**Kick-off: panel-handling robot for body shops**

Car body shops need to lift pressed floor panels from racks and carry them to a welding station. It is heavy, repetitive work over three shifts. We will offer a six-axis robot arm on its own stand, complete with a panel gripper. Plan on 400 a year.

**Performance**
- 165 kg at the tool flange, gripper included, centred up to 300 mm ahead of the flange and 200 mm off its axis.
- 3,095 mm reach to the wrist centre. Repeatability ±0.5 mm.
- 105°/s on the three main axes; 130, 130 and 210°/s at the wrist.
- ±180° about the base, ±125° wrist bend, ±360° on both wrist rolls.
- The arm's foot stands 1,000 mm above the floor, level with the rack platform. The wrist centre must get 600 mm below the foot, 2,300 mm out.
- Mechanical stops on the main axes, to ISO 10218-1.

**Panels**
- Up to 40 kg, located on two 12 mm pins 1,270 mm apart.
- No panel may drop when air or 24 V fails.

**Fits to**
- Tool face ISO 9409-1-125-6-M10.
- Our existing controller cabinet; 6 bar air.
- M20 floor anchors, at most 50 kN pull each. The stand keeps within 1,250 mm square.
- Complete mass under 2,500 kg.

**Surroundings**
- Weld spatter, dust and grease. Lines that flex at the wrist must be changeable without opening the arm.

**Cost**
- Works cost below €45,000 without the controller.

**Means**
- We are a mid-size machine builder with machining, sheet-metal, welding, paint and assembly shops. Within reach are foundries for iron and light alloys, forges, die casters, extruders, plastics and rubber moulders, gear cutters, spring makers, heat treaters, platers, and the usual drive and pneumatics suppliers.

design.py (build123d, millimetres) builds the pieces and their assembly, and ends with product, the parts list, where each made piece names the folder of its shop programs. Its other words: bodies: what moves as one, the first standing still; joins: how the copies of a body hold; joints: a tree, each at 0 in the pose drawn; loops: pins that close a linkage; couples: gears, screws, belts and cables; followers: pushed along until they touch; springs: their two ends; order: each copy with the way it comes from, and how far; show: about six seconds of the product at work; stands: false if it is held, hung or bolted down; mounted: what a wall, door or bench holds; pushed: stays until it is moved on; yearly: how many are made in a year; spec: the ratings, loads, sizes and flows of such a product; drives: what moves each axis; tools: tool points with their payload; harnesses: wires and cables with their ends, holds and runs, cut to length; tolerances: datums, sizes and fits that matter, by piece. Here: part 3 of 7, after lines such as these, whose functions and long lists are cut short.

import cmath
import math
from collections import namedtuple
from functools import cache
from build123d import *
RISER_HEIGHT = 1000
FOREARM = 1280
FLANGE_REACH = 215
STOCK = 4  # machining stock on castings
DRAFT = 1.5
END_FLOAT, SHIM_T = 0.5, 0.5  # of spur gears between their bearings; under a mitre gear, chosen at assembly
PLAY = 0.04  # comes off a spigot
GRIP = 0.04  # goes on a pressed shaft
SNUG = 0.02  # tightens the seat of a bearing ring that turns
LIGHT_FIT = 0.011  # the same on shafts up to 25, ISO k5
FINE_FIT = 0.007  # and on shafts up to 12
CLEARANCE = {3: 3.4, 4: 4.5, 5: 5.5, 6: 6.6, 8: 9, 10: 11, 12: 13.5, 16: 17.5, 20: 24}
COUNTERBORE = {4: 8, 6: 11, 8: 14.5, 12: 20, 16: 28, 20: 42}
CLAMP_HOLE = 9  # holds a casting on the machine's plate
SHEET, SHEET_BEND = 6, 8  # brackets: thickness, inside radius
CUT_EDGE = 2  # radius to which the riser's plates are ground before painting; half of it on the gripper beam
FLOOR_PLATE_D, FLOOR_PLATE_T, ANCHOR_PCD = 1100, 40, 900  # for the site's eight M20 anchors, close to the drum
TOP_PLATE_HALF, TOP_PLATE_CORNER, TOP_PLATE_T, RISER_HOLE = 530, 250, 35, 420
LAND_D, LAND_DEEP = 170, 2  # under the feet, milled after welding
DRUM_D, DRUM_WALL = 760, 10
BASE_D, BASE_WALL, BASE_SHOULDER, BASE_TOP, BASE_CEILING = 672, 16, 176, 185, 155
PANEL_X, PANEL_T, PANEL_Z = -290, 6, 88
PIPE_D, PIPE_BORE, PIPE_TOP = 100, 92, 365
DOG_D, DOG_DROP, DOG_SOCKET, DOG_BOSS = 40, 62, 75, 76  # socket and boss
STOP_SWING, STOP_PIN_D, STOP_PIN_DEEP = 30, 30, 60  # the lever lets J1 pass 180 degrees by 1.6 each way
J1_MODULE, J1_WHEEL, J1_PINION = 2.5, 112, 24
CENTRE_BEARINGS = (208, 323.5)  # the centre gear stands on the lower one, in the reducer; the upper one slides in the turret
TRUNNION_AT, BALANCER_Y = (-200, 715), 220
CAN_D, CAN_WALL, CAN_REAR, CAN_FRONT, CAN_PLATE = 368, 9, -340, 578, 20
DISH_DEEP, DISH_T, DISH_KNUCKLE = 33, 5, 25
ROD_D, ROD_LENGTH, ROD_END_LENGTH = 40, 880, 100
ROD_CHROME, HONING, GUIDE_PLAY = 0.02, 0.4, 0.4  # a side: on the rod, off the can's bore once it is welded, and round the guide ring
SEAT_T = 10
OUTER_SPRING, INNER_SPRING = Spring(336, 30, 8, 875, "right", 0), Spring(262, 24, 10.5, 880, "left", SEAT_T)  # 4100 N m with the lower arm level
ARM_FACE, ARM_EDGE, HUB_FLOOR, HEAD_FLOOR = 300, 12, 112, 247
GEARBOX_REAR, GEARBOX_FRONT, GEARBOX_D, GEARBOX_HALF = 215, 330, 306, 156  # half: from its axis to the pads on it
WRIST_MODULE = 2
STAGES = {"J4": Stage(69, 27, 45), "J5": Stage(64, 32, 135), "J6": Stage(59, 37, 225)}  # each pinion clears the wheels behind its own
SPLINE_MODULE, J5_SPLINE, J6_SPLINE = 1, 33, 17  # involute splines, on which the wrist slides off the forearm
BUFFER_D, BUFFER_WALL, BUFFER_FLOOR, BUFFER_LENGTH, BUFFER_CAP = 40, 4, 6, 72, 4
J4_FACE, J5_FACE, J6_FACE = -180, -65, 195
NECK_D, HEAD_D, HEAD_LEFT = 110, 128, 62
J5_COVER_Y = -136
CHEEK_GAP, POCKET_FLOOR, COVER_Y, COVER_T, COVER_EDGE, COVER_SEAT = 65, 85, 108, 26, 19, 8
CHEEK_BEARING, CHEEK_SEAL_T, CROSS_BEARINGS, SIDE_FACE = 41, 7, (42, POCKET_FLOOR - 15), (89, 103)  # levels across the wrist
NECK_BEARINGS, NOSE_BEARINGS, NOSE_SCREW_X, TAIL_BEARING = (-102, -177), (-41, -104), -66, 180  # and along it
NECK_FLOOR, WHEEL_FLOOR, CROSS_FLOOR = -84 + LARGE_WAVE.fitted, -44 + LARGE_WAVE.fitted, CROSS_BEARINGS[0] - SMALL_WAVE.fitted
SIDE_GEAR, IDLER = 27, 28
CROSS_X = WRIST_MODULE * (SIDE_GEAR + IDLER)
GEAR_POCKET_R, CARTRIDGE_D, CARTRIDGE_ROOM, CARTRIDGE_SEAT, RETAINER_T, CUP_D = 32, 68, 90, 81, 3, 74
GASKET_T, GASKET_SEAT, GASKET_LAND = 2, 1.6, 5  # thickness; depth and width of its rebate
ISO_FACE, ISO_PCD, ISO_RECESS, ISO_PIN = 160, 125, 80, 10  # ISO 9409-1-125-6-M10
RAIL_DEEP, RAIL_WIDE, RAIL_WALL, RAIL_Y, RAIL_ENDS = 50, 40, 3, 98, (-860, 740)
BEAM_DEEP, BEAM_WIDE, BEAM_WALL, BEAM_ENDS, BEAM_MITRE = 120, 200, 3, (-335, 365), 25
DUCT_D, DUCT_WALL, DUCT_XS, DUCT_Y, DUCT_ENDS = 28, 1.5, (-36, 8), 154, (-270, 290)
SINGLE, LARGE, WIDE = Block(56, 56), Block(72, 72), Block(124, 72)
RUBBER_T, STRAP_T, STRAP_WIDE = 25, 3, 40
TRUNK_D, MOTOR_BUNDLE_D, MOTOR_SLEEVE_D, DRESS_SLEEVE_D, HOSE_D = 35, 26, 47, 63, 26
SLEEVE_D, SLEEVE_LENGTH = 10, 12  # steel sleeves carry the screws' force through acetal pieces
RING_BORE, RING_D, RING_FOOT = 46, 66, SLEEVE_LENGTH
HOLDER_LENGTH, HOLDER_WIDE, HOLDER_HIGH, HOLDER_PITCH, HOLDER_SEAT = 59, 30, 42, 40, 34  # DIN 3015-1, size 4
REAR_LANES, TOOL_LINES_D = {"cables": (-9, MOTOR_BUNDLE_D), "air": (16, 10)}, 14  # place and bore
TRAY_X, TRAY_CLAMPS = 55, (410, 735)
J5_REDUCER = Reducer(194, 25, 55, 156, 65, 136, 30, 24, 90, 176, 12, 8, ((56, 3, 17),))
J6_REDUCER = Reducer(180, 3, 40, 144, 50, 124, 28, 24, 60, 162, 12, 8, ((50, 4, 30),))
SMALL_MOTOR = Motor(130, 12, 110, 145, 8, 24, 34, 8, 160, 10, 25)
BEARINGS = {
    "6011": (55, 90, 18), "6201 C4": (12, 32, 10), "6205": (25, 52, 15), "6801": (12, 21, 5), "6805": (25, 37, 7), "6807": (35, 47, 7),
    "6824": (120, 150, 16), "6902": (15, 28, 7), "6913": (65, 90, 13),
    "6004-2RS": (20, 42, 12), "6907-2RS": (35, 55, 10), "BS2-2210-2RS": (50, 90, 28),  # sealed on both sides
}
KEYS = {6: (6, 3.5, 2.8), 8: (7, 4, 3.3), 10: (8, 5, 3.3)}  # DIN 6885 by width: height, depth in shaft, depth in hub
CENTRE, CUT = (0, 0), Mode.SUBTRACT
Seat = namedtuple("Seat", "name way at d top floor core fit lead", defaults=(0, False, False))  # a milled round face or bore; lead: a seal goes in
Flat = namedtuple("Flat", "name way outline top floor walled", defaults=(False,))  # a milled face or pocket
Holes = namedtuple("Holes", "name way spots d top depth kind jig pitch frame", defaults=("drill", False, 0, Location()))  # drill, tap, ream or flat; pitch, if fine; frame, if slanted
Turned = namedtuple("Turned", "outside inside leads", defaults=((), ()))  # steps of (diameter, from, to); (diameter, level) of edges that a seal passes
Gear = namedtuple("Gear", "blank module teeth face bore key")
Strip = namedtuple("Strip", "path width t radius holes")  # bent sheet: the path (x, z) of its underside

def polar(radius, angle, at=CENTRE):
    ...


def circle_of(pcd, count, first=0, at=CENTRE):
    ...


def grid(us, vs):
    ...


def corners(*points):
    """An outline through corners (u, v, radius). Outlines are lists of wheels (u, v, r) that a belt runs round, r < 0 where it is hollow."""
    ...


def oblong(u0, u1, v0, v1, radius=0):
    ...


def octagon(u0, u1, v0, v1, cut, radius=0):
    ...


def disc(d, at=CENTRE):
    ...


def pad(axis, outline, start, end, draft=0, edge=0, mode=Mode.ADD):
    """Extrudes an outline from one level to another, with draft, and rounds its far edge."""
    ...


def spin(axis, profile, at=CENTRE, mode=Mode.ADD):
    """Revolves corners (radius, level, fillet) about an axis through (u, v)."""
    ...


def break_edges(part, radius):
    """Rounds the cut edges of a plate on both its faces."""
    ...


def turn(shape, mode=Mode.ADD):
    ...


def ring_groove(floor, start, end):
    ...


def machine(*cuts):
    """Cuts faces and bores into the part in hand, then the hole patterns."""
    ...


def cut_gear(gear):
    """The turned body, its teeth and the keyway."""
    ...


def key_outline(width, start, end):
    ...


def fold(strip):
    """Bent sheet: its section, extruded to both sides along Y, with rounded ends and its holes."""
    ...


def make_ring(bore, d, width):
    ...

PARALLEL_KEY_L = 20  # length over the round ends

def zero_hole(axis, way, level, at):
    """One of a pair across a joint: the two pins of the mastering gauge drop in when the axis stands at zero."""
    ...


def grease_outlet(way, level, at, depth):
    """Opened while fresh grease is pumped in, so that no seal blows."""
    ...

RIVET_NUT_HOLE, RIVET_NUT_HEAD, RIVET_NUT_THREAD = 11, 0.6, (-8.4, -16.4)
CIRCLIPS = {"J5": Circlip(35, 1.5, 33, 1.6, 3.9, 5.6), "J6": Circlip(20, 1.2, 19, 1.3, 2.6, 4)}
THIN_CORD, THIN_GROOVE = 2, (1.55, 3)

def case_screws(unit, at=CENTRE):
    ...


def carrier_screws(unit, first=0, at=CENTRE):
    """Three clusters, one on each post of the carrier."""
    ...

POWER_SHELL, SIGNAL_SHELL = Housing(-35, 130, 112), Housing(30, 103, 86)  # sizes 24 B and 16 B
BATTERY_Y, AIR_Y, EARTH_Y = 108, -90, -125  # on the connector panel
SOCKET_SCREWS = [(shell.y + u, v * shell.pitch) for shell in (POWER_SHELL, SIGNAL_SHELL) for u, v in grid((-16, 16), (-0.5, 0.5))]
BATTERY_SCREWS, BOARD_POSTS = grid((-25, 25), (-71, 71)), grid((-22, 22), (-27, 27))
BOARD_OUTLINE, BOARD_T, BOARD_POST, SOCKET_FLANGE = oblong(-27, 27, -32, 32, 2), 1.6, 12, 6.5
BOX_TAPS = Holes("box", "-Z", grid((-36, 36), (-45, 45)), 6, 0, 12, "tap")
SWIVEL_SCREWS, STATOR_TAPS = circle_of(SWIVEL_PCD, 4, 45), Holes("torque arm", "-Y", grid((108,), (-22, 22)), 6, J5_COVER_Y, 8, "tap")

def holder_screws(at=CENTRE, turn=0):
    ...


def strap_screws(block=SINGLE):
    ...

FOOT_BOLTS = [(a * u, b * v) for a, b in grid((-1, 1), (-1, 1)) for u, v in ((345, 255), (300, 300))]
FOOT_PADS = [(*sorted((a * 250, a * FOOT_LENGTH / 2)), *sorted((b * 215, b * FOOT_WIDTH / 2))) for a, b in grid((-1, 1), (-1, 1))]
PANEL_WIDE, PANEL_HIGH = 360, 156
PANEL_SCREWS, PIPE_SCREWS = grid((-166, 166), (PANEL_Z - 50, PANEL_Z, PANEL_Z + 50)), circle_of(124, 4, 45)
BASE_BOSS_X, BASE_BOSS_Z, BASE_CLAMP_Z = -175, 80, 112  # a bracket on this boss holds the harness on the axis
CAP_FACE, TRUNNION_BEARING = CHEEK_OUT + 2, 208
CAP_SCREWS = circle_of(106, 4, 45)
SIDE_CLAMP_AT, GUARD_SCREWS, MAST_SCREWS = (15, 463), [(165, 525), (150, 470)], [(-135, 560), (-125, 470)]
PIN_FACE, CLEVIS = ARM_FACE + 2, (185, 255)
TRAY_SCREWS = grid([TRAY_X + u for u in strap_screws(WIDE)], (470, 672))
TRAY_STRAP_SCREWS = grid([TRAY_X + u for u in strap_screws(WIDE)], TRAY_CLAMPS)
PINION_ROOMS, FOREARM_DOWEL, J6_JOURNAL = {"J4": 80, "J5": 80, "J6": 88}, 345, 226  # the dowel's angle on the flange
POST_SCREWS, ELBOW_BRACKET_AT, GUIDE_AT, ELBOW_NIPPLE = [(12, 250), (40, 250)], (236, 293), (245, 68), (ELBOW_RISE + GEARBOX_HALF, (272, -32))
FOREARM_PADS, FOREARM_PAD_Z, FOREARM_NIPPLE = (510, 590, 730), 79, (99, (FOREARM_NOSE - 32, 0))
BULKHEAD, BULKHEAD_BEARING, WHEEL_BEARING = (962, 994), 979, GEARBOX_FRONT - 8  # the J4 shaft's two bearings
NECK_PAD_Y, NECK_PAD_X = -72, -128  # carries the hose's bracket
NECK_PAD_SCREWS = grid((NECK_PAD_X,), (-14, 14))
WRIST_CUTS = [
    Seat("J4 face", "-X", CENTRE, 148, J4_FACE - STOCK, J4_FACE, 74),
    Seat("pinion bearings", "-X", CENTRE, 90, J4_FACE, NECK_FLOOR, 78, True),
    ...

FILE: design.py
@cache
def wrist_skin():
    neck, head = NECK_D / 2, HEAD_D / 2
    with BuildPart() as part:
        spin("Y", [(0, J5_FACE - STOCK), (head + 2, J5_FACE - STOCK), (head + 2, -60), (head, -58), (head, HEAD_LEFT - 1, 10), (53, HEAD_LEFT - 1), (52, HEAD_LEFT + STOCK), (0, HEAD_LEFT + STOCK)])
        spin("X", [(0, J4_FACE - STOCK), (70, J4_FACE - STOCK), (70, -161, 2), (neck, -150, 8), (neck, -80, 40), (neck - 4, -20), (0, -20)])
        for side in (-1, 1):
            pad("Z", oblong(NECK_PAD_X - 13, NECK_PAD_X + 13, NECK_PAD_Y - STOCK, 12 - neck, 3), 0, side * 26, DRAFT)
    return part.part


@cache
def wrist_room():
    with BuildPart() as part:
        pad("Y", disc(85), -100, 90)
        pad("X", disc(79), J4_FACE - 35, -26)
        pad("X", disc(70), -27, -10)
    return part.part


def make_wrist_housing():
    with BuildPart() as part:
        add(wrist_skin())
        add(wrist_room(), mode=CUT)
        machine(*WRIST_CUTS)
    return part.part


# ---------------------------------------------------------------- hand housing
J5_SEAT, J6_SEAT = J5_FACE - J5_REDUCER.front, J6_FACE - J6_REDUCER.back
CROSS_AT, IDLER_AT = (CROSS_X, 0), (CROSS_X / 2, 0)
COVER_OUTLINE = [(0, 0, 68), (126, -36, 26), (126, 36, 26)]
DRIVEN_CHEEK = [(0, 0, 95), (135, -40, 15), (135, 40, 15)]  # brings the torque of J5 into the body over its whole height
COVER_SCREWS = [(-57, 0), *grid((-22, 60), (-52, 52)), *grid((128,), (-38, 38))]
CARTRIDGE_SCREWS, RETAINER_SCREWS = circle_of(79, 6)[1:], grid((0.75 * CROSS_X,), (-24, 24))
J6_FLOOR, CUP_SEAT, CUP_SCREWS = J6_FACE - J6_REDUCER.length - 1, CROSS_X + 26, circle_of(60, 4, 45)
HAND_CLAMPING = Holes("J5 case screws", "-Y", case_screws(J5_REDUCER)[2:-2], 8, J5_SEAT, 25, "tap")
HAND_OUTLET = ("-Y", -(J6_REDUCER.d - 1) / 2, (114, 0))


def gear_pocket(more=0):
    """The slot for the three side gears and the round room for the cartridge's flange."""
    return [(0, 0, GEAR_POCKET_R + more), (*CROSS_AT, GEAR_POCKET_R + more)], disc(CARTRIDGE_ROOM + 2 * more)


HAND_CUTS = [
    Seat("J5 reducer face", "-Y", CENTRE, 200, J5_SEAT - STOCK, J5_SEAT, 144),
    Seat("J5 register", "-Y", CENTRE, J5_REDUCER.spigot, J5_SEAT, J5_FACE - 2, 146, True),
    HAND_CLAMPING,
    Holes("J5 case screws, blind", "-Y", [at for at in case_screws(J5_REDUCER) if at not in HAND_CLAMPING.spots], 8, J5_SEAT, 16, "tap"),
    Flat("cover face", "+Y", oblong(-72, 156, -72, 72), COVER_Y + STOCK, COVER_Y),
    Flat("gear pocket", "+Y", gear_pocket()[0], COVER_Y, POCKET_FLOOR, True),
    Seat("cartridge room", "+Y", CENTRE, CARTRIDGE_ROOM, COVER_Y, CARTRIDGE_SEAT),
    Flat("gasket rebate", "+Y", gear_pocket(GASKET_LAND)[0], COVER_Y, COVER_Y - GASKET_SEAT, True),
    Seat("gasket rebate, round end", "+Y", CENTRE, CARTRIDGE_ROOM + 2 * GASKET_LAND, COVER_Y, COVER_Y - GASKET_SEAT, 80),
    Seat("cartridge bore", "+Y", CENTRE, CARTRIDGE_D, CARTRIDGE_SEAT, CHEEK_GAP - 1, 0, True, True),
    Seat("front cross bore", "+Y", CROSS_AT, 52, POCKET_FLOOR, CROSS_FLOOR, 0, True),
    Holes("mitre room", "+Y", [CROSS_AT], 46, CROSS_FLOOR, CROSS_FLOOR + 2, "flat"),
    Holes("idler pin", "+Y", [IDLER_AT], 12, POCKET_FLOOR, 14, "ream"),
    Holes("cartridge screws", "+Y", CARTRIDGE_SCREWS, 5, CARTRIDGE_SEAT, 10.5, "tap"),
    Holes("retainer screws", "+Y", RETAINER_SCREWS, 5, POCKET_FLOOR, 11, "tap"),
    Holes("cover screws", "+Y", COVER_SCREWS, 6, COVER_Y, 13, "tap"),
    Seat("J6 reducer face", "+X", CENTRE, 188, J6_SEAT + STOCK, J6_SEAT),
    Seat("J6 register", "+X", CENTRE, J6_REDUCER.spigot, J6_SEAT, J6_FLOOR, 0, True, True),
    Seat("bearing cup", "+X", CENTRE, CUP_D, J6_FLOOR, CUP_SEAT, 0, True),
    Holes("mitre room", "+X", [CENTRE], 44, CUP_SEAT, 25, "flat"),
    Holes("cup screws", "+X", CUP_SCREWS, 4, CUP_SEAT, 9, "tap", True),
    *grease_outlet(*HAND_OUTLET, 34),
    Holes("J6 case screws", "+X", case_screws(J6_REDUCER), 8, J6_SEAT, 14, "tap"),
    zero_hole("J5", "+Z", J5_REDUCER.d / 2, (0, J5_SEAT + 11)),
    zero_hole("J6", "-Z", -(J6_REDUCER.d - 1) / 2, (J6_SEAT - 9, 0)),
]


@cache
def hand_skin():
    with BuildPart() as part:
        pad("X", disc(J6_REDUCER.d - 1), 70, J6_SEAT + STOCK)
        pad("Y", corners((71, 0, 12), (141, -100), (170, -100), (170, 100), (141, 100)), -100, 100, mode=Mode.INTERSECT)  # clears the neck at 125 degrees
        pad("Y", DRIVEN_CHEEK, J5_FACE - 3, J5_SEAT + 2, edge=3)
        pad("Y", disc(J5_REDUCER.d), J5_FACE - 3, J5_SEAT - STOCK)
        pad("Y", COVER_OUTLINE, COVER_Y + STOCK, CHEEK_GAP, edge=12)
    return part.part


@cache
def hand_room():
    with BuildPart() as part:
        pad("Y", disc(148), J5_FACE - 2, J5_SEAT - 25)
        pad("Y", disc(40, CROSS_AT), 2, COVER_Y + 15)
        pad("Y", oblong(100, 126, -28, 28, 12), 6, -58, edge=8)  # ends short of the driven cheek
        pad("X", disc(38), CROSS_X + 4, J6_SEAT + 15)
    return part.part


def make_hand_housing():
    with BuildPart() as part:
        add(hand_skin())
        add(hand_room(), mode=CUT)
        machine(*HAND_CUTS)
    return part.part


# ================================================================ riser
ANCHORS = Holes("anchors", "+Z", circle_of(ANCHOR_PCD, 8, 22.5), CLEARANCE[20], FLOOR_PLATE_T, FLOOR_PLATE_T + 1, jig=True)
RISER_TAPS = Holes("foot bolts", "+Z", FOOT_BOLTS, 20, TOP_PLATE_T, TOP_PLATE_T + 5, "tap", True)
RISER_CLAMPING = Holes("clamping holes", "+Z", circle_of(540, 4, 45), CLAMP_HOLE, TOP_PLATE_T, TOP_PLATE_T + 1, jig=True)
RISER_LANDS = [Seat("land", "+Z", ((u0 + u1) / 2, (v0 + v1) / 2), LAND_D, TOP_PLATE_T, TOP_PLATE_T - LAND_DEEP) for u0, u1, v0, v1 in FOOT_PADS]
DRUM_HEIGHT, DRUM_SEAM = RISER_HEIGHT + LAND_DEEP - TOP_PLATE_T - FLOOR_PLATE_T, 0.3  # the seam's root gap in degrees


def make_floor_plate():
    with BuildPart() as part:
        with BuildSketch():
            Circle(FLOOR_PLATE_D / 2)
            Circle(DRUM_D / 2 - 50, mode=CUT)
            with PolarLocations(FLOOR_PLATE_D / 2, 2, 90):  # notches that line it up with the cell
                Rectangle(40, 40, mode=CUT)
        extrude(amount=FLOOR_PLATE_T)
        fillet([e for e in part.edges().filter_by(Axis.Z) if abs(e.center().X) < 30], 5)  # corners of the notches
        break_edges(part, CUT_EDGE)
        machine(ANCHORS)
    return part.part


def make_riser_drum():
    with BuildPart() as part:
        with BuildSketch(Plane.XZ):
            with Locations((DRUM_D / 2, 0)):
                Rectangle(DRUM_WALL, DRUM_HEIGHT, align=(Align.MAX, Align.MIN))
        revolve(axis=Axis.Z, revolution_arc=360 - DRUM_SEAM)
    return part.part


def make_top_plate():
    with BuildPart() as part:
        pad("Z", octagon(-TOP_PLATE_HALF, TOP_PLATE_HALF, -TOP_PLATE_HALF, TOP_PLATE_HALF, TOP_PLATE_CORNER, 20), 0, TOP_PLATE_T)
        pad("Z", disc(RISER_HOLE), 0, TOP_PLATE_T, mode=CUT)
        break_edges(part, CUT_EDGE)
        machine(*RISER_LANDS, RISER_TAPS, RISER_CLAMPING)
    return part.part


# ================================================================ base fittings and J1 drive
def around(y, spots):
    return [(y + u, v) for u, v in spots]


PANEL_TAPS = [
    Holes("sockets and battery box", "+Z", SOCKET_SCREWS + around(BATTERY_Y, BATTERY_SCREWS), 4, PANEL_T, PANEL_T + 2, "tap", True),
    Holes("board", "+Z", around(BATTERY_Y, BOARD_POSTS), 3, PANEL_T, PANEL_T + 2, "tap", True),
    Holes("earth", "+Z", [(EARTH_Y, -30)], 6, PANEL_T, PANEL_T + 3, "tap", True),
]
PIPE_FOOT = BASE_CEILING - 8
CABLE_PIPE = Turned([(140, PIPE_FOOT, BASE_CEILING), (PIPE_D - PLAY, BASE_CEILING, PIPE_TOP)], [(PIPE_BORE, PIPE_FOOT, PIPE_TOP)], [(PIPE_D, PIPE_TOP)])
PIPE_GROOVE = (PIPE_D - 2 * THIN_GROOVE[0], 166, 166 + THIN_GROOVE[1])
PIPE_HOLES = Holes("flange", "-Z", PIPE_SCREWS, CLEARANCE[8], PIPE_FOOT, 9, jig=True)
# The dog bears the drive's peak, 36 kN, without a set. An overrun at full speed bends it at 145 kN, which takes up the swing, and it is then renewed.
STOP_DOG = Turned([(DOG_D - PLAY, -DOG_SOCKET, DOG_DROP)])
DOG_TAP = Holes("screw", "-Z", [CENTRE], 12, -DOG_SOCKET, 22, "tap", True)
STOP_PIN = Turned([(STOP_PIN_D + GRIP, -STOP_PIN_DEEP, 20)])
STOP_SLEEVE = Turned([(20 - 2 * PLAY, 0, 21), (30, 21, 26)], [(CLEARANCE[12], 0, 26)])
LEVER_OUTLINE = [(-78, 0, 12), (0, 0, 20)]
LEVER_BORE = Holes("pivot", "+Z", [CENTRE], 20, 20, 21, "ream", True)
CENTRE_WHEEL = Gear(Turned([(J1_MODULE * (J1_WHEEL + 2), 300, 322), (129, 322, CENTRE_BEARINGS[1])], [(120 - GRIP, 300, CENTRE_BEARINGS[1])]), J1_MODULE, J1_WHEEL, (300, 322), 120, 10)
J1_PINION_GEAR = Gear(Turned([(52, 5, 107), (J1_MODULE * (J1_PINION + 2), 107, 131)], [(35, 5, 131)]), J1_MODULE, J1_PINION, (107, 131), 35, 10)


def make_connector_panel():
    with BuildPart() as part:
        with BuildSketch():
            RectangleRounded(PANEL_WIDE, PANEL_HIGH, 8)
            for shell in (POWER_SHELL, SIGNAL_SHELL):
                with Locations((shell.y, 0)):
                    RectangleRounded(35, shell.opening, 3, mode=CUT)
            with Locations(*[(y, z - PANEL_Z) for y, z in PANEL_SCREWS]):
                Circle(CLEARANCE[8] / 2, mode=CUT)
            with Locations((AIR_Y, 0)):
                Circle(10.25, mode=CUT)
            with Locations((BATTERY_Y, -45)):
                Circle(6.5, mode=CUT)
        extrude(amount=PANEL_T)
        machine(*PANEL_TAPS)
    return part.part


def make_battery_board():
    with BuildPart() as part:
        pad("Z", BOARD_OUTLINE, 0, BOARD_T)
        machine(Holes("posts", "+Z", BOARD_POSTS, 3.2, BOARD_T, BOARD_T))
    return part.part


@cache
def make_board_post():
    with BuildPart() as part:
        with BuildSketch():
            RegularPolygon(2.75, 6, major_radius=False)
        extrude(amount=BOARD_POST)
        pad("Z", disc(3), 0, -PANEL_T)
        pad("Z", disc(3), BOARD_POST, BOARD_POST - 7, mode=CUT)
    return part.part


def make_cable_pipe():
    with BuildPart() as part:
        turn(CABLE_PIPE)
        ring_groove(*PIPE_GROOVE)
        machine(PIPE_HOLES)
    return part.part


def make_stop_dog():
    with BuildPart() as part:
        turn(STOP_DOG)
        machine(DOG_TAP)
    return part.part


@cache
def make_stop_pin():
    with BuildPart() as part:
        turn(STOP_PIN)
    return part.part


def make_stop_lever():
    with BuildPart() as part:
        pad("Z", LEVER_OUTLINE, 0, LEVER_BORE.top)
        machine(LEVER_BORE)
    return part.part


def make_stop_sleeve():
    with BuildPart() as part:
        turn(STOP_SLEEVE)
    return part.part


def make_centre_wheel():
    with BuildPart() as part:
        cut_gear(CENTRE_WHEEL)
    return part.part


def make_j1_pinion():
    with BuildPart() as part:
        cut_gear(J1_PINION_GEAR)
    return part.part


# ================================================================ buffers of J2 and J3
STOP_BUFFER = Turned([(BUFFER_D, 0, BUFFER_LENGTH)], [(CLEARANCE[12], 0, BUFFER_FLOOR), (BUFFER_D - 2 * BUFFER_WALL, BUFFER_FLOOR, BUFFER_LENGTH)])


@cache
def make_stop_buffer():
    with BuildPart() as part:
        turn(STOP_BUFFER)
    return part.part


# ================================================================ balancer: Z of its round pieces runs toward the rod end
CAN_BORE = CAN_D - 2 * (CAN_WALL - HONING)
CAN_HEAD = octagon(-192, 192, -192, 192, 72, 20)
CAN_SCREWS = grid((-167, 167), (-115, 115)) + grid((-115, 115), (-167, 167))
CAN_TAPS = Holes("front plate", "+Z", CAN_SCREWS, 12, 15, 19, "tap", True)
CAN_PORTS = [Holes("trunnion", way, [CENTRE], 60, side * CAN_D / 2, 14, jig=True) for way, side in (("+X", 1), ("-X", -1))]
LID_D, LID_T, LID_HOLE = 150, 3, 100  # the way to the piston nut and for the springs' grease
LID_TAPS = Holes("lid", "+Z", circle_of(126, 4, 45), 6, DISH_DEEP, DISH_T + 3, "tap", True)
LIFTING_STATIONS = (-180, 410)
LIFTING_BOSS = Turned([(36, 0, 22)])
LIFTING_TAP = Holes("eye bolt", "+Z", [CENTRE], 12, 22, 26, "tap", True)
DOUBLER_T, DOUBLER_WIDE, DOUBLER_ARC = 10, 110, 34  # rolled to the can and welded all round; the trunnion is set through both
DOUBLER_HOLE = CAN_PORTS[0]._replace(top=CAN_D / 2 + DOUBLER_T)
TRUNNION = Turned([(59.8, CAN_BORE / 2 + 1, TRUNNION_BEARING), (50 + SNUG, TRUNNION_BEARING, TRUNNION_BEARING + 28)])
TRUNNION_CAP = Turned([(90 - 2 * PLAY, TRUNNION_BEARING + 28.2, CAP_FACE), (122, CAP_FACE, CAP_FACE + 10)], [(78, TRUNNION_BEARING + 28.2, CAP_FACE - 4)])
PISTON_T, GUIDE_T, ROD_GROUND = 25, SLEEVE_LENGTH, ROD_D - PLAY - 2 * ROD_CHROME
PISTON_TAPS = Holes("guide ring", "-Z", circle_of(184, 4, 45), 8, 0, 16, "tap", True)
ROD = Turned([(24, -PISTON_T - 30, -PISTON_T + 2), (23.9, -PISTON_T + 2, 0), (ROD_GROUND, 0, ROD_LENGTH), (19.5, ROD_LENGTH, ROD_LENGTH + 6), (24, ROD_LENGTH + 6, ROD_LENGTH + 31)])
ROD_THREADS = (ROD.outside[0], ROD.outside[-1])
ROD_BUSH, ROD_WIPER = (ROD_D, 44, 40), (ROD_GROUND, 50, 7)  # the bush runs dry, and lies behind the pressed length of its guide
WIPER_SEAT = CAN_PLATE - ROD_WIPER[2]
BUSH_BORE = Seat("rod guide", "+Z", CENTRE, 60, CAN_PLATE, -0.5, 52, True)
ROD_GUIDE = Turned([(70, -ROD_BUSH[2], 0), (BUSH_BORE.d + GRIP + SNUG, 0, CAN_PLATE)], [(ROD_BUSH[1], -ROD_BUSH[2], 0), (ROD_D + 1, 0, WIPER_SEAT), (ROD_WIPER[1], WIPER_SEAT, CAN_PLATE)])
PLATE_VENTS = Holes("vents", "+Z", circle_of(96, 2), CLAMP_HOLE, CAN_PLATE, CAN_PLATE + 1, jig=True)
PLATE_HOLES = PLATE_VENTS._replace(name="screws", spots=CAN_SCREWS, d=CLEARANCE[12])
EYE_WIDE, EYE_BEARING = 50, 14
ROD_END_OUTLINE = [(0, 0, 62), (6 - ROD_END_LENGTH, 24, 6), (6 - ROD_END_LENGTH, -24, 6)]
ROD_END_CUTS = [Seat("bearing seat", "+Z", CENTRE, 90 - SNUG, EYE_WIDE / 2, -EYE_BEARING, 0, True), Seat("shoulder", "-Z", CENTRE, 80, -EYE_WIDE / 2, 1 - EYE_BEARING)]
ROD_END_TAP = Holes("rod", "-X", [CENTRE], 24, -ROD_END_LENGTH, 36, "tap")
ROD_END_LOCK = Holes("set screw", "+Z", [(20 - ROD_END_LENGTH, 0)], 8, EYE_WIDE / 2, 16, "tap", True)  # keeps the rod from unscrewing
CRANK_PIN = Turned([(50 - PLAY / 2, 150, BALANCER_Y + EYE_BEARING), (60 - PLAY, BALANCER_Y + EYE_BEARING, PIN_FACE), (122, PIN_FACE, PIN_FACE + 10)])
CRANK_SPACER = Turned([(60, CLEVIS[0] + 1, BALANCER_Y - EYE_BEARING)], [(50.2, CLEVIS[0] + 1, BALANCER_Y - EYE_BEARING)])


def cap_holes(face):
    return [Holes("screws", "+Z", CAP_SCREWS, CLEARANCE[6], face + 10, 10.5), Holes("screw heads", "+Z", CAP_SCREWS, COUNTERBORE[6], face + 10, 6, "flat")]


def make_can():
    with BuildPart() as part:
        with BuildSketch(Plane.XY.offset(CAN_REAR)):
            Circle(CAN_D / 2)
            Circle(CAN_BORE / 2, mode=CUT)
        extrude(amount=CAN_FRONT - CAN_REAR)
        machine(*CAN_PORTS)
    return part.part


def make_can_bottom():
    with BuildPart() as part:
        rim, hole, floor = CAN_D / 2, LID_HOLE / 2, DISH_DEEP - DISH_T
        spin("Z", [(rim, 0), (rim, DISH_DEEP, DISH_KNUCKLE), (hole, DISH_DEEP), (hole, floor), (rim - DISH_T, floor, DISH_KNUCKLE - DISH_T), (rim - DISH_T, 0)])
        machine(LID_TAPS)
    return part.part


def make_can_lid():
    with BuildPart() as part:
        with BuildSketch():
            Circle(LID_D / 2)
            with Locations(*LID_TAPS.spots):
                Circle(CLEARANCE[6] / 2, mode=CUT)
        extrude(amount=LID_T)
    return part.part


def make_can_flange():
    with BuildPart() as part:
        pad("Z", CAN_HEAD, 0, CAN_TAPS.top)
        pad("Z", disc(CAN_D + 0.4), 0, CAN_TAPS.top, mode=CUT)
        machine(CAN_TAPS)
    return part.part


def make_can_front_plate():
    with BuildPart() as part:
        pad("Z", CAN_HEAD, 0, CAN_PLATE)
        machine(BUSH_BORE, PLATE_VENTS, PLATE_HOLES)
    return part.part


@cache
def make_lifting_boss():
    with BuildPart() as part:
        turn(LIFTING_BOSS)
        machine(LIFTING_TAP)
    return part.part


@cache
def make_trunnion_doubler():
    with BuildPart() as part:
        with BuildSketch(Plane.XZ.rotated((0, 0, -DOUBLER_ARC / 2))):
            with Locations((CAN_D / 2, 0)):
                Rectangle(DOUBLER_T, DOUBLER_WIDE, align=(Align.MIN, Align.CENTER))
        revolve(axis=Axis.Z, revolution_arc=DOUBLER_ARC)
        machine(DOUBLER_HOLE)
    return part.part


@cache
def make_trunnion():
    with BuildPart() as part:
        turn(TRUNNION)
    return part.part


@cache
def make_trunnion_cap():
    with BuildPart() as part:
        turn(TRUNNION_CAP)
        machine(*cap_holes(CAP_FACE))
    return part.part


def spring_seat(spring, bore):
    """Centres a spring by the inside of its end coil; it is welded round its bore."""
    pad("Z", disc(spring.outer - 2 * spring.wire - 4), 0, SEAT_T)
    pad("Z", disc(bore), 0, SEAT_T, mode=CUT)


@cache
def make_outer_spring_seat():
    with BuildPart() as part:
        spring_seat(OUTER_SPRING, 150)
    return part.part


@cache
def make_inner_spring_seat():
    with BuildPart() as part:
        spring_seat(INNER_SPRING, 170)
    return part.part


def make_piston():
    with BuildPart() as part:
        with BuildSketch():
            Circle(CAN_BORE / 2 - 4)
            Circle(12.15, mode=CUT)
            with PolarLocations(55, 2):
                Circle(12, mode=CUT)
        extrude(amount=PISTON_T)
        machine(PISTON_TAPS)
    return part.part


def make_guide_ring():
    with BuildPart() as part:
        with BuildSketch():
            Circle(CAN_BORE / 2 - GUIDE_PLAY)  # carries the piston in the can's honed bore
            Circle(75, mode=CUT)
            with Locations(*PISTON_TAPS.spots):
                Circle(SLEEVE_D / 2 + 0.15, mode=CUT)
        extrude(amount=GUIDE_T)
    return part.part


def make_spring(spring):
    return make_ring(spring.outer - 2 * spring.wire, spring.outer, SPRING_FITTED - 2 * spring.seat)  # the envelope of a coil with closed, ground ends


def make_outer_spring():
    return make_spring(OUTER_SPRING)


def make_inner_spring():
    return make_spring(INNER_SPRING)


def make_balancer_rod():
    with BuildPart() as part:
        turn(ROD)
    return part.part


def make_rod_guide():
    with BuildPart() as part:
        turn(ROD_GUIDE)
    return part.part


def make_rod_end():
    with BuildPart() as part:
        pad("Z", ROD_END_OUTLINE, -EYE_WIDE / 2, EYE_WIDE / 2)
        machine(*ROD_END_CUTS, ROD_END_TAP, ROD_END_LOCK)
    return part.part


def make_crank_pin():
    with BuildPart() as part:
        turn(CRANK_PIN)
        machine(*cap_holes(PIN_FACE))
    return part.part


def make_crank_spacer():
    with BuildPart() as part:
        turn(CRANK_SPACER)
    return part.part


# ================================================================ wrist drive
# The three wheels stand one in the other on ball bearings, and float as a stack between the elbow's rear wall and the forearm's shoulder.
# Each bearing is pressed on its shaft and slides in its housing. The J4 wheel and sun stop on shoulders; on the two inner shafts a circlip stops bearing and wheel.
def wrist_gear(teeth, face, bore, key, before=(), after=(), inside=None, leads=()):
    outside = [*before, (WRIST_MODULE * (teeth + 2), *face), *after]
    return Gear(Turned(outside, inside or [(bore, outside[0][1], outside[-1][2])], leads), WRIST_MODULE, teeth, face, bore, key)


def splined(d, start, teeth, end):
    """A shank, the relief for the hob and the blank of the spline."""
    return (d, start, end - 43), (SPLINE_MODULE * (teeth - 3), end - 43, end - 29), (SPLINE_MODULE * (teeth + 2), end - 29, end)


J5_WHEEL_BEARING, J6_WHEEL_BEARING = (294, 304), (256, 268)
J6_HUB = 236  # the hub's end stands clear of the elbow's cast rear wall
PINIONS = {axis: wrist_gear(STAGES[axis].pinion, (start, start + 16), SMALL_MOTOR.shaft, SMALL_MOTOR.key, [(40, 5, start)]) for axis, start in (("J4", 68), ("J5", 46), ("J6", 24))}
WHEELS = {
    "J4": wrist_gear(
        STAGES["J4"].wheel, (284, 298), 50, 6, [], [(72, 298, WHEEL_BEARING), (65 + SNUG, WHEEL_BEARING, 349)],
        [(55, 284, J5_WHEEL_BEARING[1]), (50 - SNUG, J5_WHEEL_BEARING[1], 349)], [(65, 349)],
    ),
    "J5": wrist_gear(
        STAGES["J5"].wheel, (262, 276), 35, 6, [(54, 258, 262)], [(50, 276, 292), (43, 292, J5_WHEEL_BEARING[0])],
        [(42, 258, J6_WHEEL_BEARING[1]), (35 - SNUG, J6_WHEEL_BEARING[1], J5_WHEEL_BEARING[0])],
    ),
    "J6": wrist_gear(STAGES["J6"].wheel, (240, 254), 20, 6, [(40, J6_HUB, 240)], [(28, 254, J6_WHEEL_BEARING[0])], [(20 - SNUG, J6_HUB, J6_WHEEL_BEARING[0])]),
}
Shaft = namedtuple("Shaft", "blank bore keys teeth grooves")  # drawn bar or tube, turned and ground at its ends
CLIP_SEATS = {"J5": J5_WHEEL_BEARING[1], "J6": J6_WHEEL_BEARING[1]}
CLIP_GROOVES = {axis: [(clip.groove, CLIP_SEATS[axis] + clip.t - clip.slot, CLIP_SEATS[axis] + clip.t)] for axis, clip in CIRCLIPS.items()}
SHANKS = {axis: level + 5 for axis, level in CLIP_SEATS.items()}
SHAFTS = {
    "J4": Shaft(Turned([(50 + SNUG, 309, 349), (55, 349, FOREARM - 317), (50 + SNUG, FOREARM - 317, FOREARM - 269)]), 41, (316, FOREARM - 296), 0, []),
    "J5": Shaft(Turned([(35 + SNUG, 270.5, SHANKS["J5"]), *splined(36, SHANKS["J5"], J5_SPLINE, FOREARM - 143)]), 24, (273,), J5_SPLINE, CLIP_GROOVES["J5"]),
    "J6": Shaft(Turned([(15 + FINE_FIT, J6_JOURNAL, 233), (20 + LIGHT_FIT, 233, SHANKS["J6"]), *splined(21, SHANKS["J6"], J6_SPLINE, FOREARM - 91)]), 0, (235,), J6_SPLINE, CLIP_GROOVES["J6"]),
}
NOSE_SPACER = Turned([(37 - PLAY, NOSE_BEARINGS[1] + 7, NOSE_BEARINGS[0])], [(31, NOSE_BEARINGS[1] + 7, NOSE_BEARINGS[0])])  # faced to length to set the J6 pinion's mesh
SIDE_GEARS = wrist_gear(SIDE_GEAR, SIDE_FACE, 19, 6, [(34, POCKET_FLOOR, SIDE_FACE[0])])
IDLER_TAP = Holes("washer screw", "+Z", [CENTRE], 5, SIDE_FACE[0] + 10, 11, "tap", True)
IDLER_GEAR = wrist_gear(IDLER, SIDE_FACE, 32, 0, inside=[(32 - LIGHT_FIT, SIDE_FACE[0], IDLER_TAP.top), (27, IDLER_TAP.top, SIDE_FACE[1])])
IDLER_PIN = Turned([(12 + GRIP, POCKET_FLOOR - 13, POCKET_FLOOR), (17, POCKET_FLOOR, SIDE_FACE[0]), (12 + FINE_FIT, SIDE_FACE[0], IDLER_TAP.top)])
SEAL_TRACK = CHEEK_BEARING + BEARINGS["6913"][2] + END_FLOAT
CARTRIDGE = Turned(  # holds the rear cross shaft, and is the pin on which the hand's left cheek turns
    [(65 - FINE_FIT, 39, SEAL_TRACK), (CARTRIDGE_D - PLAY / 2, SEAL_TRACK, CARTRIDGE_SEAT), (CARTRIDGE_ROOM - 1, CARTRIDGE_SEAT, POCKET_FLOOR)],
    [(46, 39, CROSS_FLOOR), (52, CROSS_FLOOR, POCKET_FLOOR)],
    [(CARTRIDGE_D, SEAL_TRACK)],
)
CARTRIDGE_GROOVE = (CARTRIDGE_D - 2 * THIN_GROOVE[0], 71, 71 + THIN_GROOVE[1])
CARTRIDGE_HOLES = Holes("screws", "+Z", CARTRIDGE_SCREWS, CLEARANCE[5], POCKET_FLOOR, 5, jig=True)
RETAINER_BORE = 45
BEARING_CUP = Turned([(CUP_D - PLAY, CUP_SEAT, J6_FLOOR + 0.5)], [(47, CUP_SEAT, CUP_SEAT + 7), (42, CUP_SEAT + 7, J6_FLOOR + 0.5)])
CUP_HOLES = [Holes("screws", "+Z", CUP_SCREWS, CLEARANCE[4], J6_FLOOR + 0.5, 9), Holes("screw heads", "+Z", CUP_SCREWS, COUNTERBORE[4], J6_FLOOR + 0.5, 4, "flat")]
END_WASHER_D, END_WASHER_T = 44, 4

CROSS_SPACER = Turned([(32, CROSS_BEARINGS[0] + 15, CROSS_BEARINGS[1])], [(25.1, CROSS_BEARINGS[0] + 15, CROSS_BEARINGS[1])])
NECK_SPACER = Turned([(90 - 2 * PLAY, -159, -102)], [(80, -159, -102)])
J5_COVER = Turned([(J5_REDUCER.d, 120, 136), (40, 136, 144)], [(J5_REDUCER.spigot, 120, 131), (21, 131, 136), (17, 136, 138)], [(J5_REDUCER.spigot, 120)])
J5_NIPPLE_AT = (0, 56)
J5_COVER_HOLES = [
    Holes("screws", "+Z", case_screws(J5_REDUCER), CLEARANCE[8], 136, 17, jig=True),
    Holes("screw heads", "+Z", case_screws(J5_REDUCER), COUNTERBORE[8], 136, 9, "flat"),
    Holes("grease nipple", "+Z", [J5_NIPPLE_AT], 6, 136, 8, "tap", True),
]
COVER_GROOVES, COVER_NIPPLE_AT = (-30, -2, 26), (100, 0)
GEAR_COVER_CUTS = [
    Flat("joint face", "-Z", oblong(-72, 156, -72, 72), -STOCK, 0),
    Flat("room for the gears' screws", "-Z", gear_pocket(-2)[0], 0, 10, True),
    Holes("screws", "-Z", COVER_SCREWS, CLEARANCE[6], 0, COVER_T),
    Holes("screw heads", "+Z", COVER_SCREWS, COUNTERBORE[6], COVER_T, COVER_T - COVER_SEAT, "flat"),
    Holes("grease nipple", "+Z", [COVER_NIPPLE_AT], 6, COVER_T, 8, "tap", True),
    Holes("grease way", "+Z", [COVER_NIPPLE_AT], 4, COVER_T, COVER_T, jig=True),
]
TOOL_FLANGE = Turned([(146, J6_FACE, J6_FACE + 6), (ISO_FACE, J6_FACE + 6, FLANGE_REACH)], [(J6_REDUCER.pilot, J6_FACE, J6_FACE + 4), (12, J6_FACE + 4, FLANGE_REACH - 8), (ISO_RECESS, FLANGE_REACH - 8, FLANGE_REACH)])
ISO_SCREWS = circle_of(ISO_PCD, 6, 0)
ISO_PIN_AT = polar(ISO_PCD / 2, 90)
TOOL_FLANGE_HOLES = [
    Holes("carrier screws", "+Z", carrier_screws(J6_REDUCER), CLEARANCE[8], FLANGE_REACH, 21),
    Holes("screw heads", "+Z", carrier_screws(J6_REDUCER), COUNTERBORE[8], FLANGE_REACH, 11, "flat"),
    Holes("tool screws", "+Z", ISO_SCREWS, 10, FLANGE_REACH, 18.5, "tap"),
    Holes("tool pin", "+Z", [ISO_PIN_AT], ISO_PIN, FLANGE_REACH, 12, "ream"),
    zero_hole("J6", "-Y", -ISO_FACE / 2, (0, FLANGE_REACH - 7)),
]


def drive_shaft(shaft):
    steps = shaft.blank.outside
    if shaft.teeth:
        cut_gear(Gear(shaft.blank, SPLINE_MODULE, shaft.teeth, steps[-1][1:], 0, 0))
    else:
        turn(shaft.blank)
    if shaft.bore:
        pad("Z", disc(shaft.bore), steps[0][1], steps[-1][2], mode=CUT)
    for groove in shaft.grooves:
        ring_groove(*groove)
    machine(*keyways(shaft))


def keyways(shaft):
    seats = [next(round(d) for d, a, b in shaft.blank.outside if a < start < b) for start in shaft.keys]
    return [Flat("keyway", "+X", key_outline(6, start, start + PARALLEL_KEY_L), (d + 1) / 2, d / 2 - KEYS[6][1], True) for d, start in zip(seats, shaft.keys)]


def make_j4_pinion():
    with BuildPart() as part:
        cut_gear(PINIONS["J4"])
    return part.part


def make_j4_wheel():
    with BuildPart() as part:
        cut_gear(WHEELS["J4"])
    return part.part


def make_j4_shaft():
    with BuildPart() as part:
        drive_shaft(SHAFTS["J4"])
    return part.part


def make_j5_pinion():
    with BuildPart() as part:
        cut_gear(PINIONS["J5"])
    return part.part


def make_j5_wheel():
    with BuildPart() as part:
        cut_gear(WHEELS["J5"])
    return part.part


def make_j5_shaft():
    with BuildPart() as part:
        drive_shaft(SHAFTS["J5"])
    return part.part


def make_j6_pinion():
    with BuildPart() as part:
        cut_gear(PINIONS["J6"])
    return part.part


def make_j6_wheel():
    with BuildPart() as part:
        cut_gear(WHEELS["J6"])
    return part.part


def make_j6_shaft():
    with BuildPart() as part:
        drive_shaft(SHAFTS["J6"])
    return part.part


@cache
def make_side_gear():
    with BuildPart() as part:
        cut_gear(SIDE_GEARS)
    return part.part


def make_idler_gear():
    with BuildPart() as part:
        cut_gear(IDLER_GEAR)
    return part.part


def make_idler_pin():
    with BuildPart() as part:
        turn(IDLER_PIN)
        machine(IDLER_TAP)
    return part.part


def make_cross_cartridge():
    with BuildPart() as part:
        turn(CARTRIDGE)
        ring_groove(*CARTRIDGE_GROOVE)
        machine(CARTRIDGE_HOLES)
    return part.part


def retainer(outline, at, screws):
    """Takes the thrust of a mitre gear from the outer ring of its bearing."""
    pad("Z", outline, 0, RETAINER_T)
    pad("Z", disc(RETAINER_BORE, at), 0, RETAINER_T, mode=CUT)
    machine(Holes("screws", "+Z", screws, CLEARANCE[5], RETAINER_T, RETAINER_T))


def make_rear_retainer():
    with BuildPart() as part:
        retainer(disc(CARTRIDGE_ROOM - 1), CENTRE, CARTRIDGE_SCREWS)
    return part.part


def make_front_retainer():
    with BuildPart() as part:
        retainer([(*CROSS_AT, GEAR_POCKET_R - 1), *[(*at, 7) for at in reversed(RETAINER_SCREWS)]], CROSS_AT, RETAINER_SCREWS)
    return part.part


def make_bearing_cup():
    with BuildPart() as part:
        turn(BEARING_CUP)
        machine(*CUP_HOLES)
    return part.part


def make_cover_gasket():
    with BuildPart() as part:
        for more, mode in ((GASKET_LAND - 0.3, Mode.ADD), (0.7, CUT)):
            for outline in gear_pocket(more):
                pad("Z", outline, 0, GASKET_T, mode=mode)
    return part.part


@cache
def make_end_washer():
    with BuildPart() as part:
        pad("Z", disc(END_WASHER_D), 0, END_WASHER_T)
        pad("Z", disc(CLEARANCE[8]), 0, END_WASHER_T, mode=CUT)
    return part.part


@cache
def make_cross_spacer():
    with BuildPart() as part:
        turn(CROSS_SPACER)
    return part.part


def make_nose_spacer():
    with BuildPart() as part:
        turn(NOSE_SPACER)
    return part.part


def make_j6_shim():
    return make_ring(35.3, 39.5, SHIM_T)


def make_neck_spacer():
    with BuildPart() as part:
        turn(NECK_SPACER)
    return part.part


def make_j5_cover():
    with BuildPart() as part:
        turn(J5_COVER)
        machine(*J5_COVER_HOLES)
    return part.part


@cache
def gear_cover_skin():
    with BuildPart() as part:
        pad("Z", COVER_OUTLINE, -STOCK, COVER_T, DRAFT, COVER_EDGE)
        for x in COVER_GROOVES:
            pad("Y", corners((x, COVER_T - 9, 2), (x + 6, COVER_T + 2), (x - 6, COVER_T + 2)), -80, 80, mode=CUT)
    return part.part


def make_gear_cover():
    with BuildPart() as part:
        add(gear_cover_skin())
        machine(*GEAR_COVER_CUTS)
    return part.part


def make_tool_flange():
    with BuildPart() as part:
        turn(TOOL_FLANGE)
        machine(*TOOL_FLANGE_HOLES)
    return part.part


# ================================================================ cable clamps and their brackets
def strap(block):
    half, foot = block.wide / 2, strap_screws(block)[1] + 12
    path = [(-foot, 0), (-half, 0), (-half, block.high), (half, block.high), (half, 0), (foot, 0)]
    return Strip(path, STRAP_WIDE, STRAP_T, STRAP_T, [Holes("feet", "+Z", grid(strap_screws(block), (0,)), CLEARANCE[6], STRAP_T, STRAP_T, "flat")])


def foot_holes(spots):
    return Holes("foot", "-Z", spots, CLEARANCE[8], 0, SHEET + 1, jig=True)


def strap_taps(way, level, spots):
    return Holes("strap", way, spots, 6, level, SHEET + 3, "tap", True)


TRAY_MIDDLE = sum(TRAY_CLAMPS) / 2
TRAY_HOLES = Holes("screws", "+Z", [(x - TRAY_X, TRAY_MIDDLE - z) for x, z in TRAY_SCREWS + TRAY_STRAP_SCREWS], CLEARANCE[6], STRAP_T, STRAP_T, "flat")
CABLE_TRAY = Strip([(-102, 26), (-102, 0), (102, 0), (102, 26)], 380, STRAP_T, STRAP_T, [TRAY_HOLES])
BASE_REACH = -BASE_BOSS_X - SINGLE.high / 2 - SHEET
BASE_BRACKET = Strip(
    [(-20, 0), (BASE_REACH, 0), (BASE_REACH, -56)], 124, SHEET, SHEET_BEND,
    [foot_holes(grid((0,), strap_screws())), strap_taps("+X", BASE_REACH + SHEET, grid(strap_screws(), (BASE_BOSS_Z - BASE_CLAMP_Z,)))],
)
REAR_REACH, REAR_CLAMP_Z = 185, 78
REAR_BRACKET = Strip([(-20, 0), (REAR_REACH, 0), (REAR_REACH, 145)], 80, SHEET, SHEET_BEND, [foot_holes(grid((0,), (-25, 25))), strap_taps("+X", REAR_REACH, [(0, REAR_CLAMP_Z + v) for v in strap_screws()])])
ELBOW_REACH, ELBOW_CLAMP_Y, ELBOW_CLAMP_TILT = 30, ARM_FACE + STRAP_T + WIDE.high / 2, 45  # tilted, so that the sleeve bows outward as J3 folds
ELBOW_BRACKET = Strip(
    [(-16, 0), (ELBOW_REACH, 0), (ELBOW_REACH, ELBOW_CLAMP_Y - GEARBOX_HALF + 62)], 124, SHEET, SHEET_BEND,
    [foot_holes(grid((0,), (-18, 18))), strap_taps("+X", ELBOW_REACH, [polar(u, 90 + ELBOW_CLAMP_TILT, (0, ELBOW_CLAMP_Y - GEARBOX_HALF)) for u in strap_screws(LARGE)])],
)
GUIDE_REACH, GUIDE_CLAMP_Z = 80, 84
HOSE_GUIDE = Strip([(-16, 0), (GUIDE_REACH, 0), (GUIDE_REACH, GUIDE_CLAMP_Z + 65)], 80, SHEET, SHEET_BEND, [foot_holes(grid((0,), (-28, 28))), strap_taps("+X", GUIDE_REACH, [(0, GUIDE_CLAMP_Z + v) for v in strap_screws()] + grid((-20, 20), (GUIDE_CLAMP_Z,)))])
OUTLET_REACH, OUTLET_SPOTS = 150, {"signal": (-18, -34), "air": (18, -34)}  # where the wrist's dress plugs in
OUTLET_BRACKET = Strip(
    [(-32, 0), (OUTLET_REACH, 0), (OUTLET_REACH, -56)], 76, SHEET, SHEET_BEND,
    [
        Holes("foot", "+Z", grid((-20, 20), (0,)), CLEARANCE[6], SHEET, SHEET, "flat"),
        *[Holes(use, "+X", [OUTLET_SPOTS[use]], d, OUTLET_REACH + SHEET, SHEET + 1, jig=True) for use, d in (("signal", 16.5), ("air", 20.5))],
    ],
)
NECK_REACH, NECK_CLAMP_Y, HAND_REACH, HAND_CLAMP_Y = 40, -158, 48, -215  # the wrist hose crosses J5 between these two brackets
NECK_BRACKET = Strip(
    [(-14, 0), (NECK_REACH, 0), (NECK_REACH, NECK_PAD_Y - NECK_CLAMP_Y + 34)], 56, SHEET, SHEET_BEND,
    [foot_holes([(0, z) for _, z in NECK_PAD_SCREWS]), strap_taps("+X", NECK_REACH, holder_screws((0, NECK_PAD_Y - NECK_CLAMP_Y), 90))],
)
HAND_BRACKET_SCREWS = case_screws(J5_REDUCER)[:: J5_REDUCER.count - 1]  # the two foremost of the J5 cover
HAND_BRACKET = Strip(
    [(-HAND_REACH, J5_COVER_Y - HAND_CLAMP_Y + HOLDER_WIDE / 2), (-HAND_REACH, 0), (120, 0)], 72, SHEET, SHEET_BEND,
    [
        foot_holes(HAND_BRACKET_SCREWS),
        Holes("torque arm", "-Z", STATOR_TAPS.spots, CLEARANCE[6], 0, SHEET + 1, jig=True),
        Holes("cover's boss", "+Z", [CENTRE], 42, SHEET, SHEET, "flat"),
        strap_taps("-X", -HAND_REACH, holder_screws((0, J5_COVER_Y - HAND_CLAMP_Y))),
    ],
)
MAST_CLAMP_AT, GUARD_CLAMP_AT, GUARD_SLOPE, POST_TOP, POST_CLAMP_AT = (0, 770), (275, 595), 10, 362, (10, 112)
MAST_TAPS = strap_taps("+Z", SHEET, [(MAST_CLAMP_AT[0] + u, MAST_CLAMP_AT[1]) for u in strap_screws()])
GUARD_TAPS = strap_taps("+Z", SHEET, [polar(v, 90 + GUARD_SLOPE, GUARD_CLAMP_AT) for v in strap_screws()])
SHELF_X, SHELF_LENGTH, SHELF_YS, SHELF_WALL = 50, 230, (174, 36), 105
CABLE_SHELF = Strip(
    [(-SHELF_YS[0], 0), (-SHELF_YS[1], 0), (-SHELF_YS[1], SHELF_WALL)], SHELF_LENGTH, SHEET, SHEET_BEND,
    [strap_taps("-Z", 0, [(u - POST_CLAMP_AT[1], POST_CLAMP_AT[0] - SHELF_X) for u in strap_screws()])],
)
HOSE_RAIL_T, RING_X = 8, 680
HOSE_RAIL_TAPS = Holes("slide ring", "+Z", grid((RING_X,), strap_screws()), 8, HOSE_RAIL_T, HOSE_RAIL_T + 3, "tap", True)


@cache
def make_single_strap():
    with BuildPart() as part:
        fold(strap(SINGLE))
    return part.part


@cache
def make_large_strap():
    with BuildPart() as part:
        fold(strap(LARGE))
    return part.part


@cache
def make_tray_strap():
    with BuildPart() as part:
        fold(strap(WIDE))
    return part.part


def clamp_rubber(block, *bores):
    """A block that is slit from below to each bore; it is bonded into its strap, which squeezes it by 1 mm."""
    pad("Z", oblong(-block.wide / 2, block.wide / 2, 0, block.high + 1, 5), 0, RUBBER_T)
    for x, d in bores:
        pad("Z", disc(d, (x, block.high / 2)), 0, RUBBER_T, mode=CUT)
        pad("Z", oblong(x - 0.6, x + 0.6, 0, block.high / 2), 0, RUBBER_T, mode=CUT)


@cache
def make_trunk_rubber():
    with BuildPart() as part:
        clamp_rubber(SINGLE, (0, TRUNK_D))
    return part.part


def make_motor_cable_rubber():
    with BuildPart() as part:
        clamp_rubber(SINGLE, *REAR_LANES.values())
    return part.part


@cache
def make_motor_sleeve_rubber():
    with BuildPart() as part:
        clamp_rubber(SINGLE, (0, MOTOR_SLEEVE_D))
    return part.part


def make_hose_rubber():
    with BuildPart() as part:
        clamp_rubber(SINGLE, (0, HOSE_D))
    return part.part


def make_tool_line_rubber():
    with BuildPart() as part:
        clamp_rubber(SINGLE, (0, TOOL_LINES_D))
    return part.part


@cache
def make_dress_sleeve_rubber():
    with BuildPart() as part:
        clamp_rubber(LARGE, (0, DRESS_SLEEVE_D))
    return part.part


@cache
def make_tray_rubber():
    with BuildPart() as part:
        clamp_rubber(WIDE, (0, DRESS_SLEEVE_D))
    return part.part


RING_HOLES = Holes("feet", "+Y", grid(strap_screws(), (RUBBER_T / 2,)), SLEEVE_D + 0.3, RING_FOOT, RING_FOOT + 1, jig=True)
RING_MOUTHS = [Seat("flared bore", way, (0, RING_D / 2), RING_BORE, top, floor, RING_BORE - 6, True, True) for way, top, floor in (("+Z", RUBBER_T, 12), ("-Z", 0, 13))]


def make_slide_ring():
    """Carries the trumpet that leads the wrist hose over the forearm."""
    foot = strap_screws()[1] + 12
    with BuildPart() as part:
        pad("Z", oblong(-foot, foot, 0, RING_FOOT, 2), 0, RUBBER_T)
        pad("Z", [(2 - RING_D / 2, 2, 2), (RING_D / 2 - 2, 2, 2), (0, RING_D / 2, RING_D / 2)], 0, RUBBER_T)
        machine(*RING_MOUTHS, RING_HOLES)
    return part.part


def make_cable_tray():
    with BuildPart() as part:
        fold(CABLE_TRAY)
    return part.part


def make_base_cable_bracket():
    with BuildPart() as part:
        fold(BASE_BRACKET)
    return part.part


def make_rear_cable_bracket():
    with BuildPart() as part:
        fold(REAR_BRACKET)
    return part.part


def make_elbow_cable_bracket():
    with BuildPart() as part:
        fold(ELBOW_BRACKET)
    return part.part


def make_hose_guide():
    with BuildPart() as part:
        fold(HOSE_GUIDE)
    return part.part


def make_outlet_bracket():
    with BuildPart() as part:
        fold(OUTLET_BRACKET)
    return part.part


def make_neck_bracket():
    with BuildPart() as part:
        fold(NECK_BRACKET)
    return part.part


def make_hand_bracket():
    with BuildPart() as part:
        fold(HAND_BRACKET)
    return part.part


def make_cable_mast():
    with BuildPart() as part:
        pad("Z", corners((-150, 445, 10), (-95, 445, 10), (66, 740, 20), (66, 795, 10), (-70, 795, 10), (-160, 580, 20)), 0, SHEET)
        machine(Holes("screws", "+Z", MAST_SCREWS, CLEARANCE[8], SHEET, SHEET), MAST_TAPS)
    return part.part


def make_hose_rail():
    half = [(FOREARM_PADS[0] - 25, 45, 12), (RING_X - 30, 62, 20), (RING_X + 20, 62, 8), (FOREARM_PADS[-1] + 18, 16, 8)]
    with BuildPart() as part:
        pad("Z", corners(*half, *[(x, -y, r) for x, y, r in half[::-1]]), 0, HOSE_RAIL_T)
        machine(Holes("screws", "+Z", grid(FOREARM_PADS, (0,)), CLEARANCE[8], HOSE_RAIL_T, HOSE_RAIL_T), HOSE_RAIL_TAPS)
    return part.part


def make_cable_guard():
    with BuildPart() as part:
        pad("Z", corners((128, 450, 10), (200, 450, 20), (312, 535, 20), (295, 668, 12), (235, 660, 30), (128, 605, 10)), 0, SHEET)
        machine(Holes("screws", "+Z", GUARD_SCREWS, CLEARANCE[8], SHEET, SHEET), GUARD_TAPS)
    return part.part


def make_cable_post():
    with BuildPart() as part:
        pad("Z", corners((-3, 190, 6), (53, 190, 6), (55, 326, 26), (160, 336, 6), (160, POST_TOP, 3), (-60, POST_TOP, 3), (-60, 334, 6), (5, 326, 22)), 0, SHEET)
        machine(Holes("screws", "+Z", POST_SCREWS, CLEARANCE[8], SHEET, SHEET))
    return part.part


def make_cable_shelf():
    with BuildPart() as part:
        fold(CABLE_SHELF)
    return part.part


# ================================================================ gripper: X runs out of the flange and counts from the saddle, Z along the rails
# Adapter, saddle, rails and beam are one weldment, which comes off the robot whole by six screws that a key reaches through the beam.
SADDLE_LENGTH, SADDLE_HALF = 690, RAIL_Y + RAIL_WIDE / 2 + SHEET + SHEET_BEND
RAIL_TOP, BEAM_TOP, BOX_AT, SADDLE_CLAMP_AT = SHEET, SHEET + RAIL_DEEP, (-58, -210), (0, -315)
BOX_SCREWS = [(BOX_AT[0] + u, BOX_AT[1] + v) for u, v in BOX_TAPS.spots]
WEB_T, WEB_STATIONS, WEB_EDGE = 12, (-125, 125), 2 * DUCT_Y - SADDLE_HALF  # two webs carry the ducts and the hose plate
WEB_TAPS = Holes("hose plate", "+Y", grid((-100, -82), (WEB_T / 2,)), 6, WEB_EDGE, 12, "tap", True)
HOSE_PLATE_SCREWS = grid([x for x, _ in WEB_TAPS.spots], WEB_STATIONS)
SADDLE = Strip(
    [(-SADDLE_HALF, 50), (-SADDLE_HALF, 0), (SADDLE_HALF, 0), (SADDLE_HALF, 50)], SADDLE_LENGTH, SHEET, SHEET_BEND,
    [
        Holes("tool screws", "+Z", ISO_SCREWS, CLEARANCE[12], SHEET, SHEET, "flat"),
        strap_taps("-Z", 0, [polar(u, 0, SADDLE_CLAMP_AT) for u in strap_screws()]),
    ],
)
VALVE_STATIONS = (640, -560)
LUG_T = 25  # one is welded above and one below the rail at each leg
LEG_SCREWS = [RAIL_TOP - LUG_T / 2, RAIL_TOP + RAIL_DEEP + LUG_T / 2]
LUG_TAP = Holes("leg", "+Y", [CENTRE], 12, RAIL_WIDE / 2, 20, "tap", True)
NUT_STATIONS = {"-X": (VALVE_STATIONS[0] - 50, VALVE_STATIONS[0] + 50), "+X": (VALVE_STATIONS[1] - 50, VALVE_STATIONS[1] + 50)}
RAIL_HOLES = [Holes("rivet nuts", way, grid((0,), NUT_STATIONS[way]), RIVET_NUT_HOLE, level, RAIL_WALL + 1, jig=True) for way, level in (("-X", 0), ("+X", RAIL_DEEP))]
BEAM_HOLES = [Holes("key ways", way, ISO_SCREWS, 28, level, BEAM_WALL + 1, jig=True) for way, level in (("-X", 0), ("+X", BEAM_DEEP))]
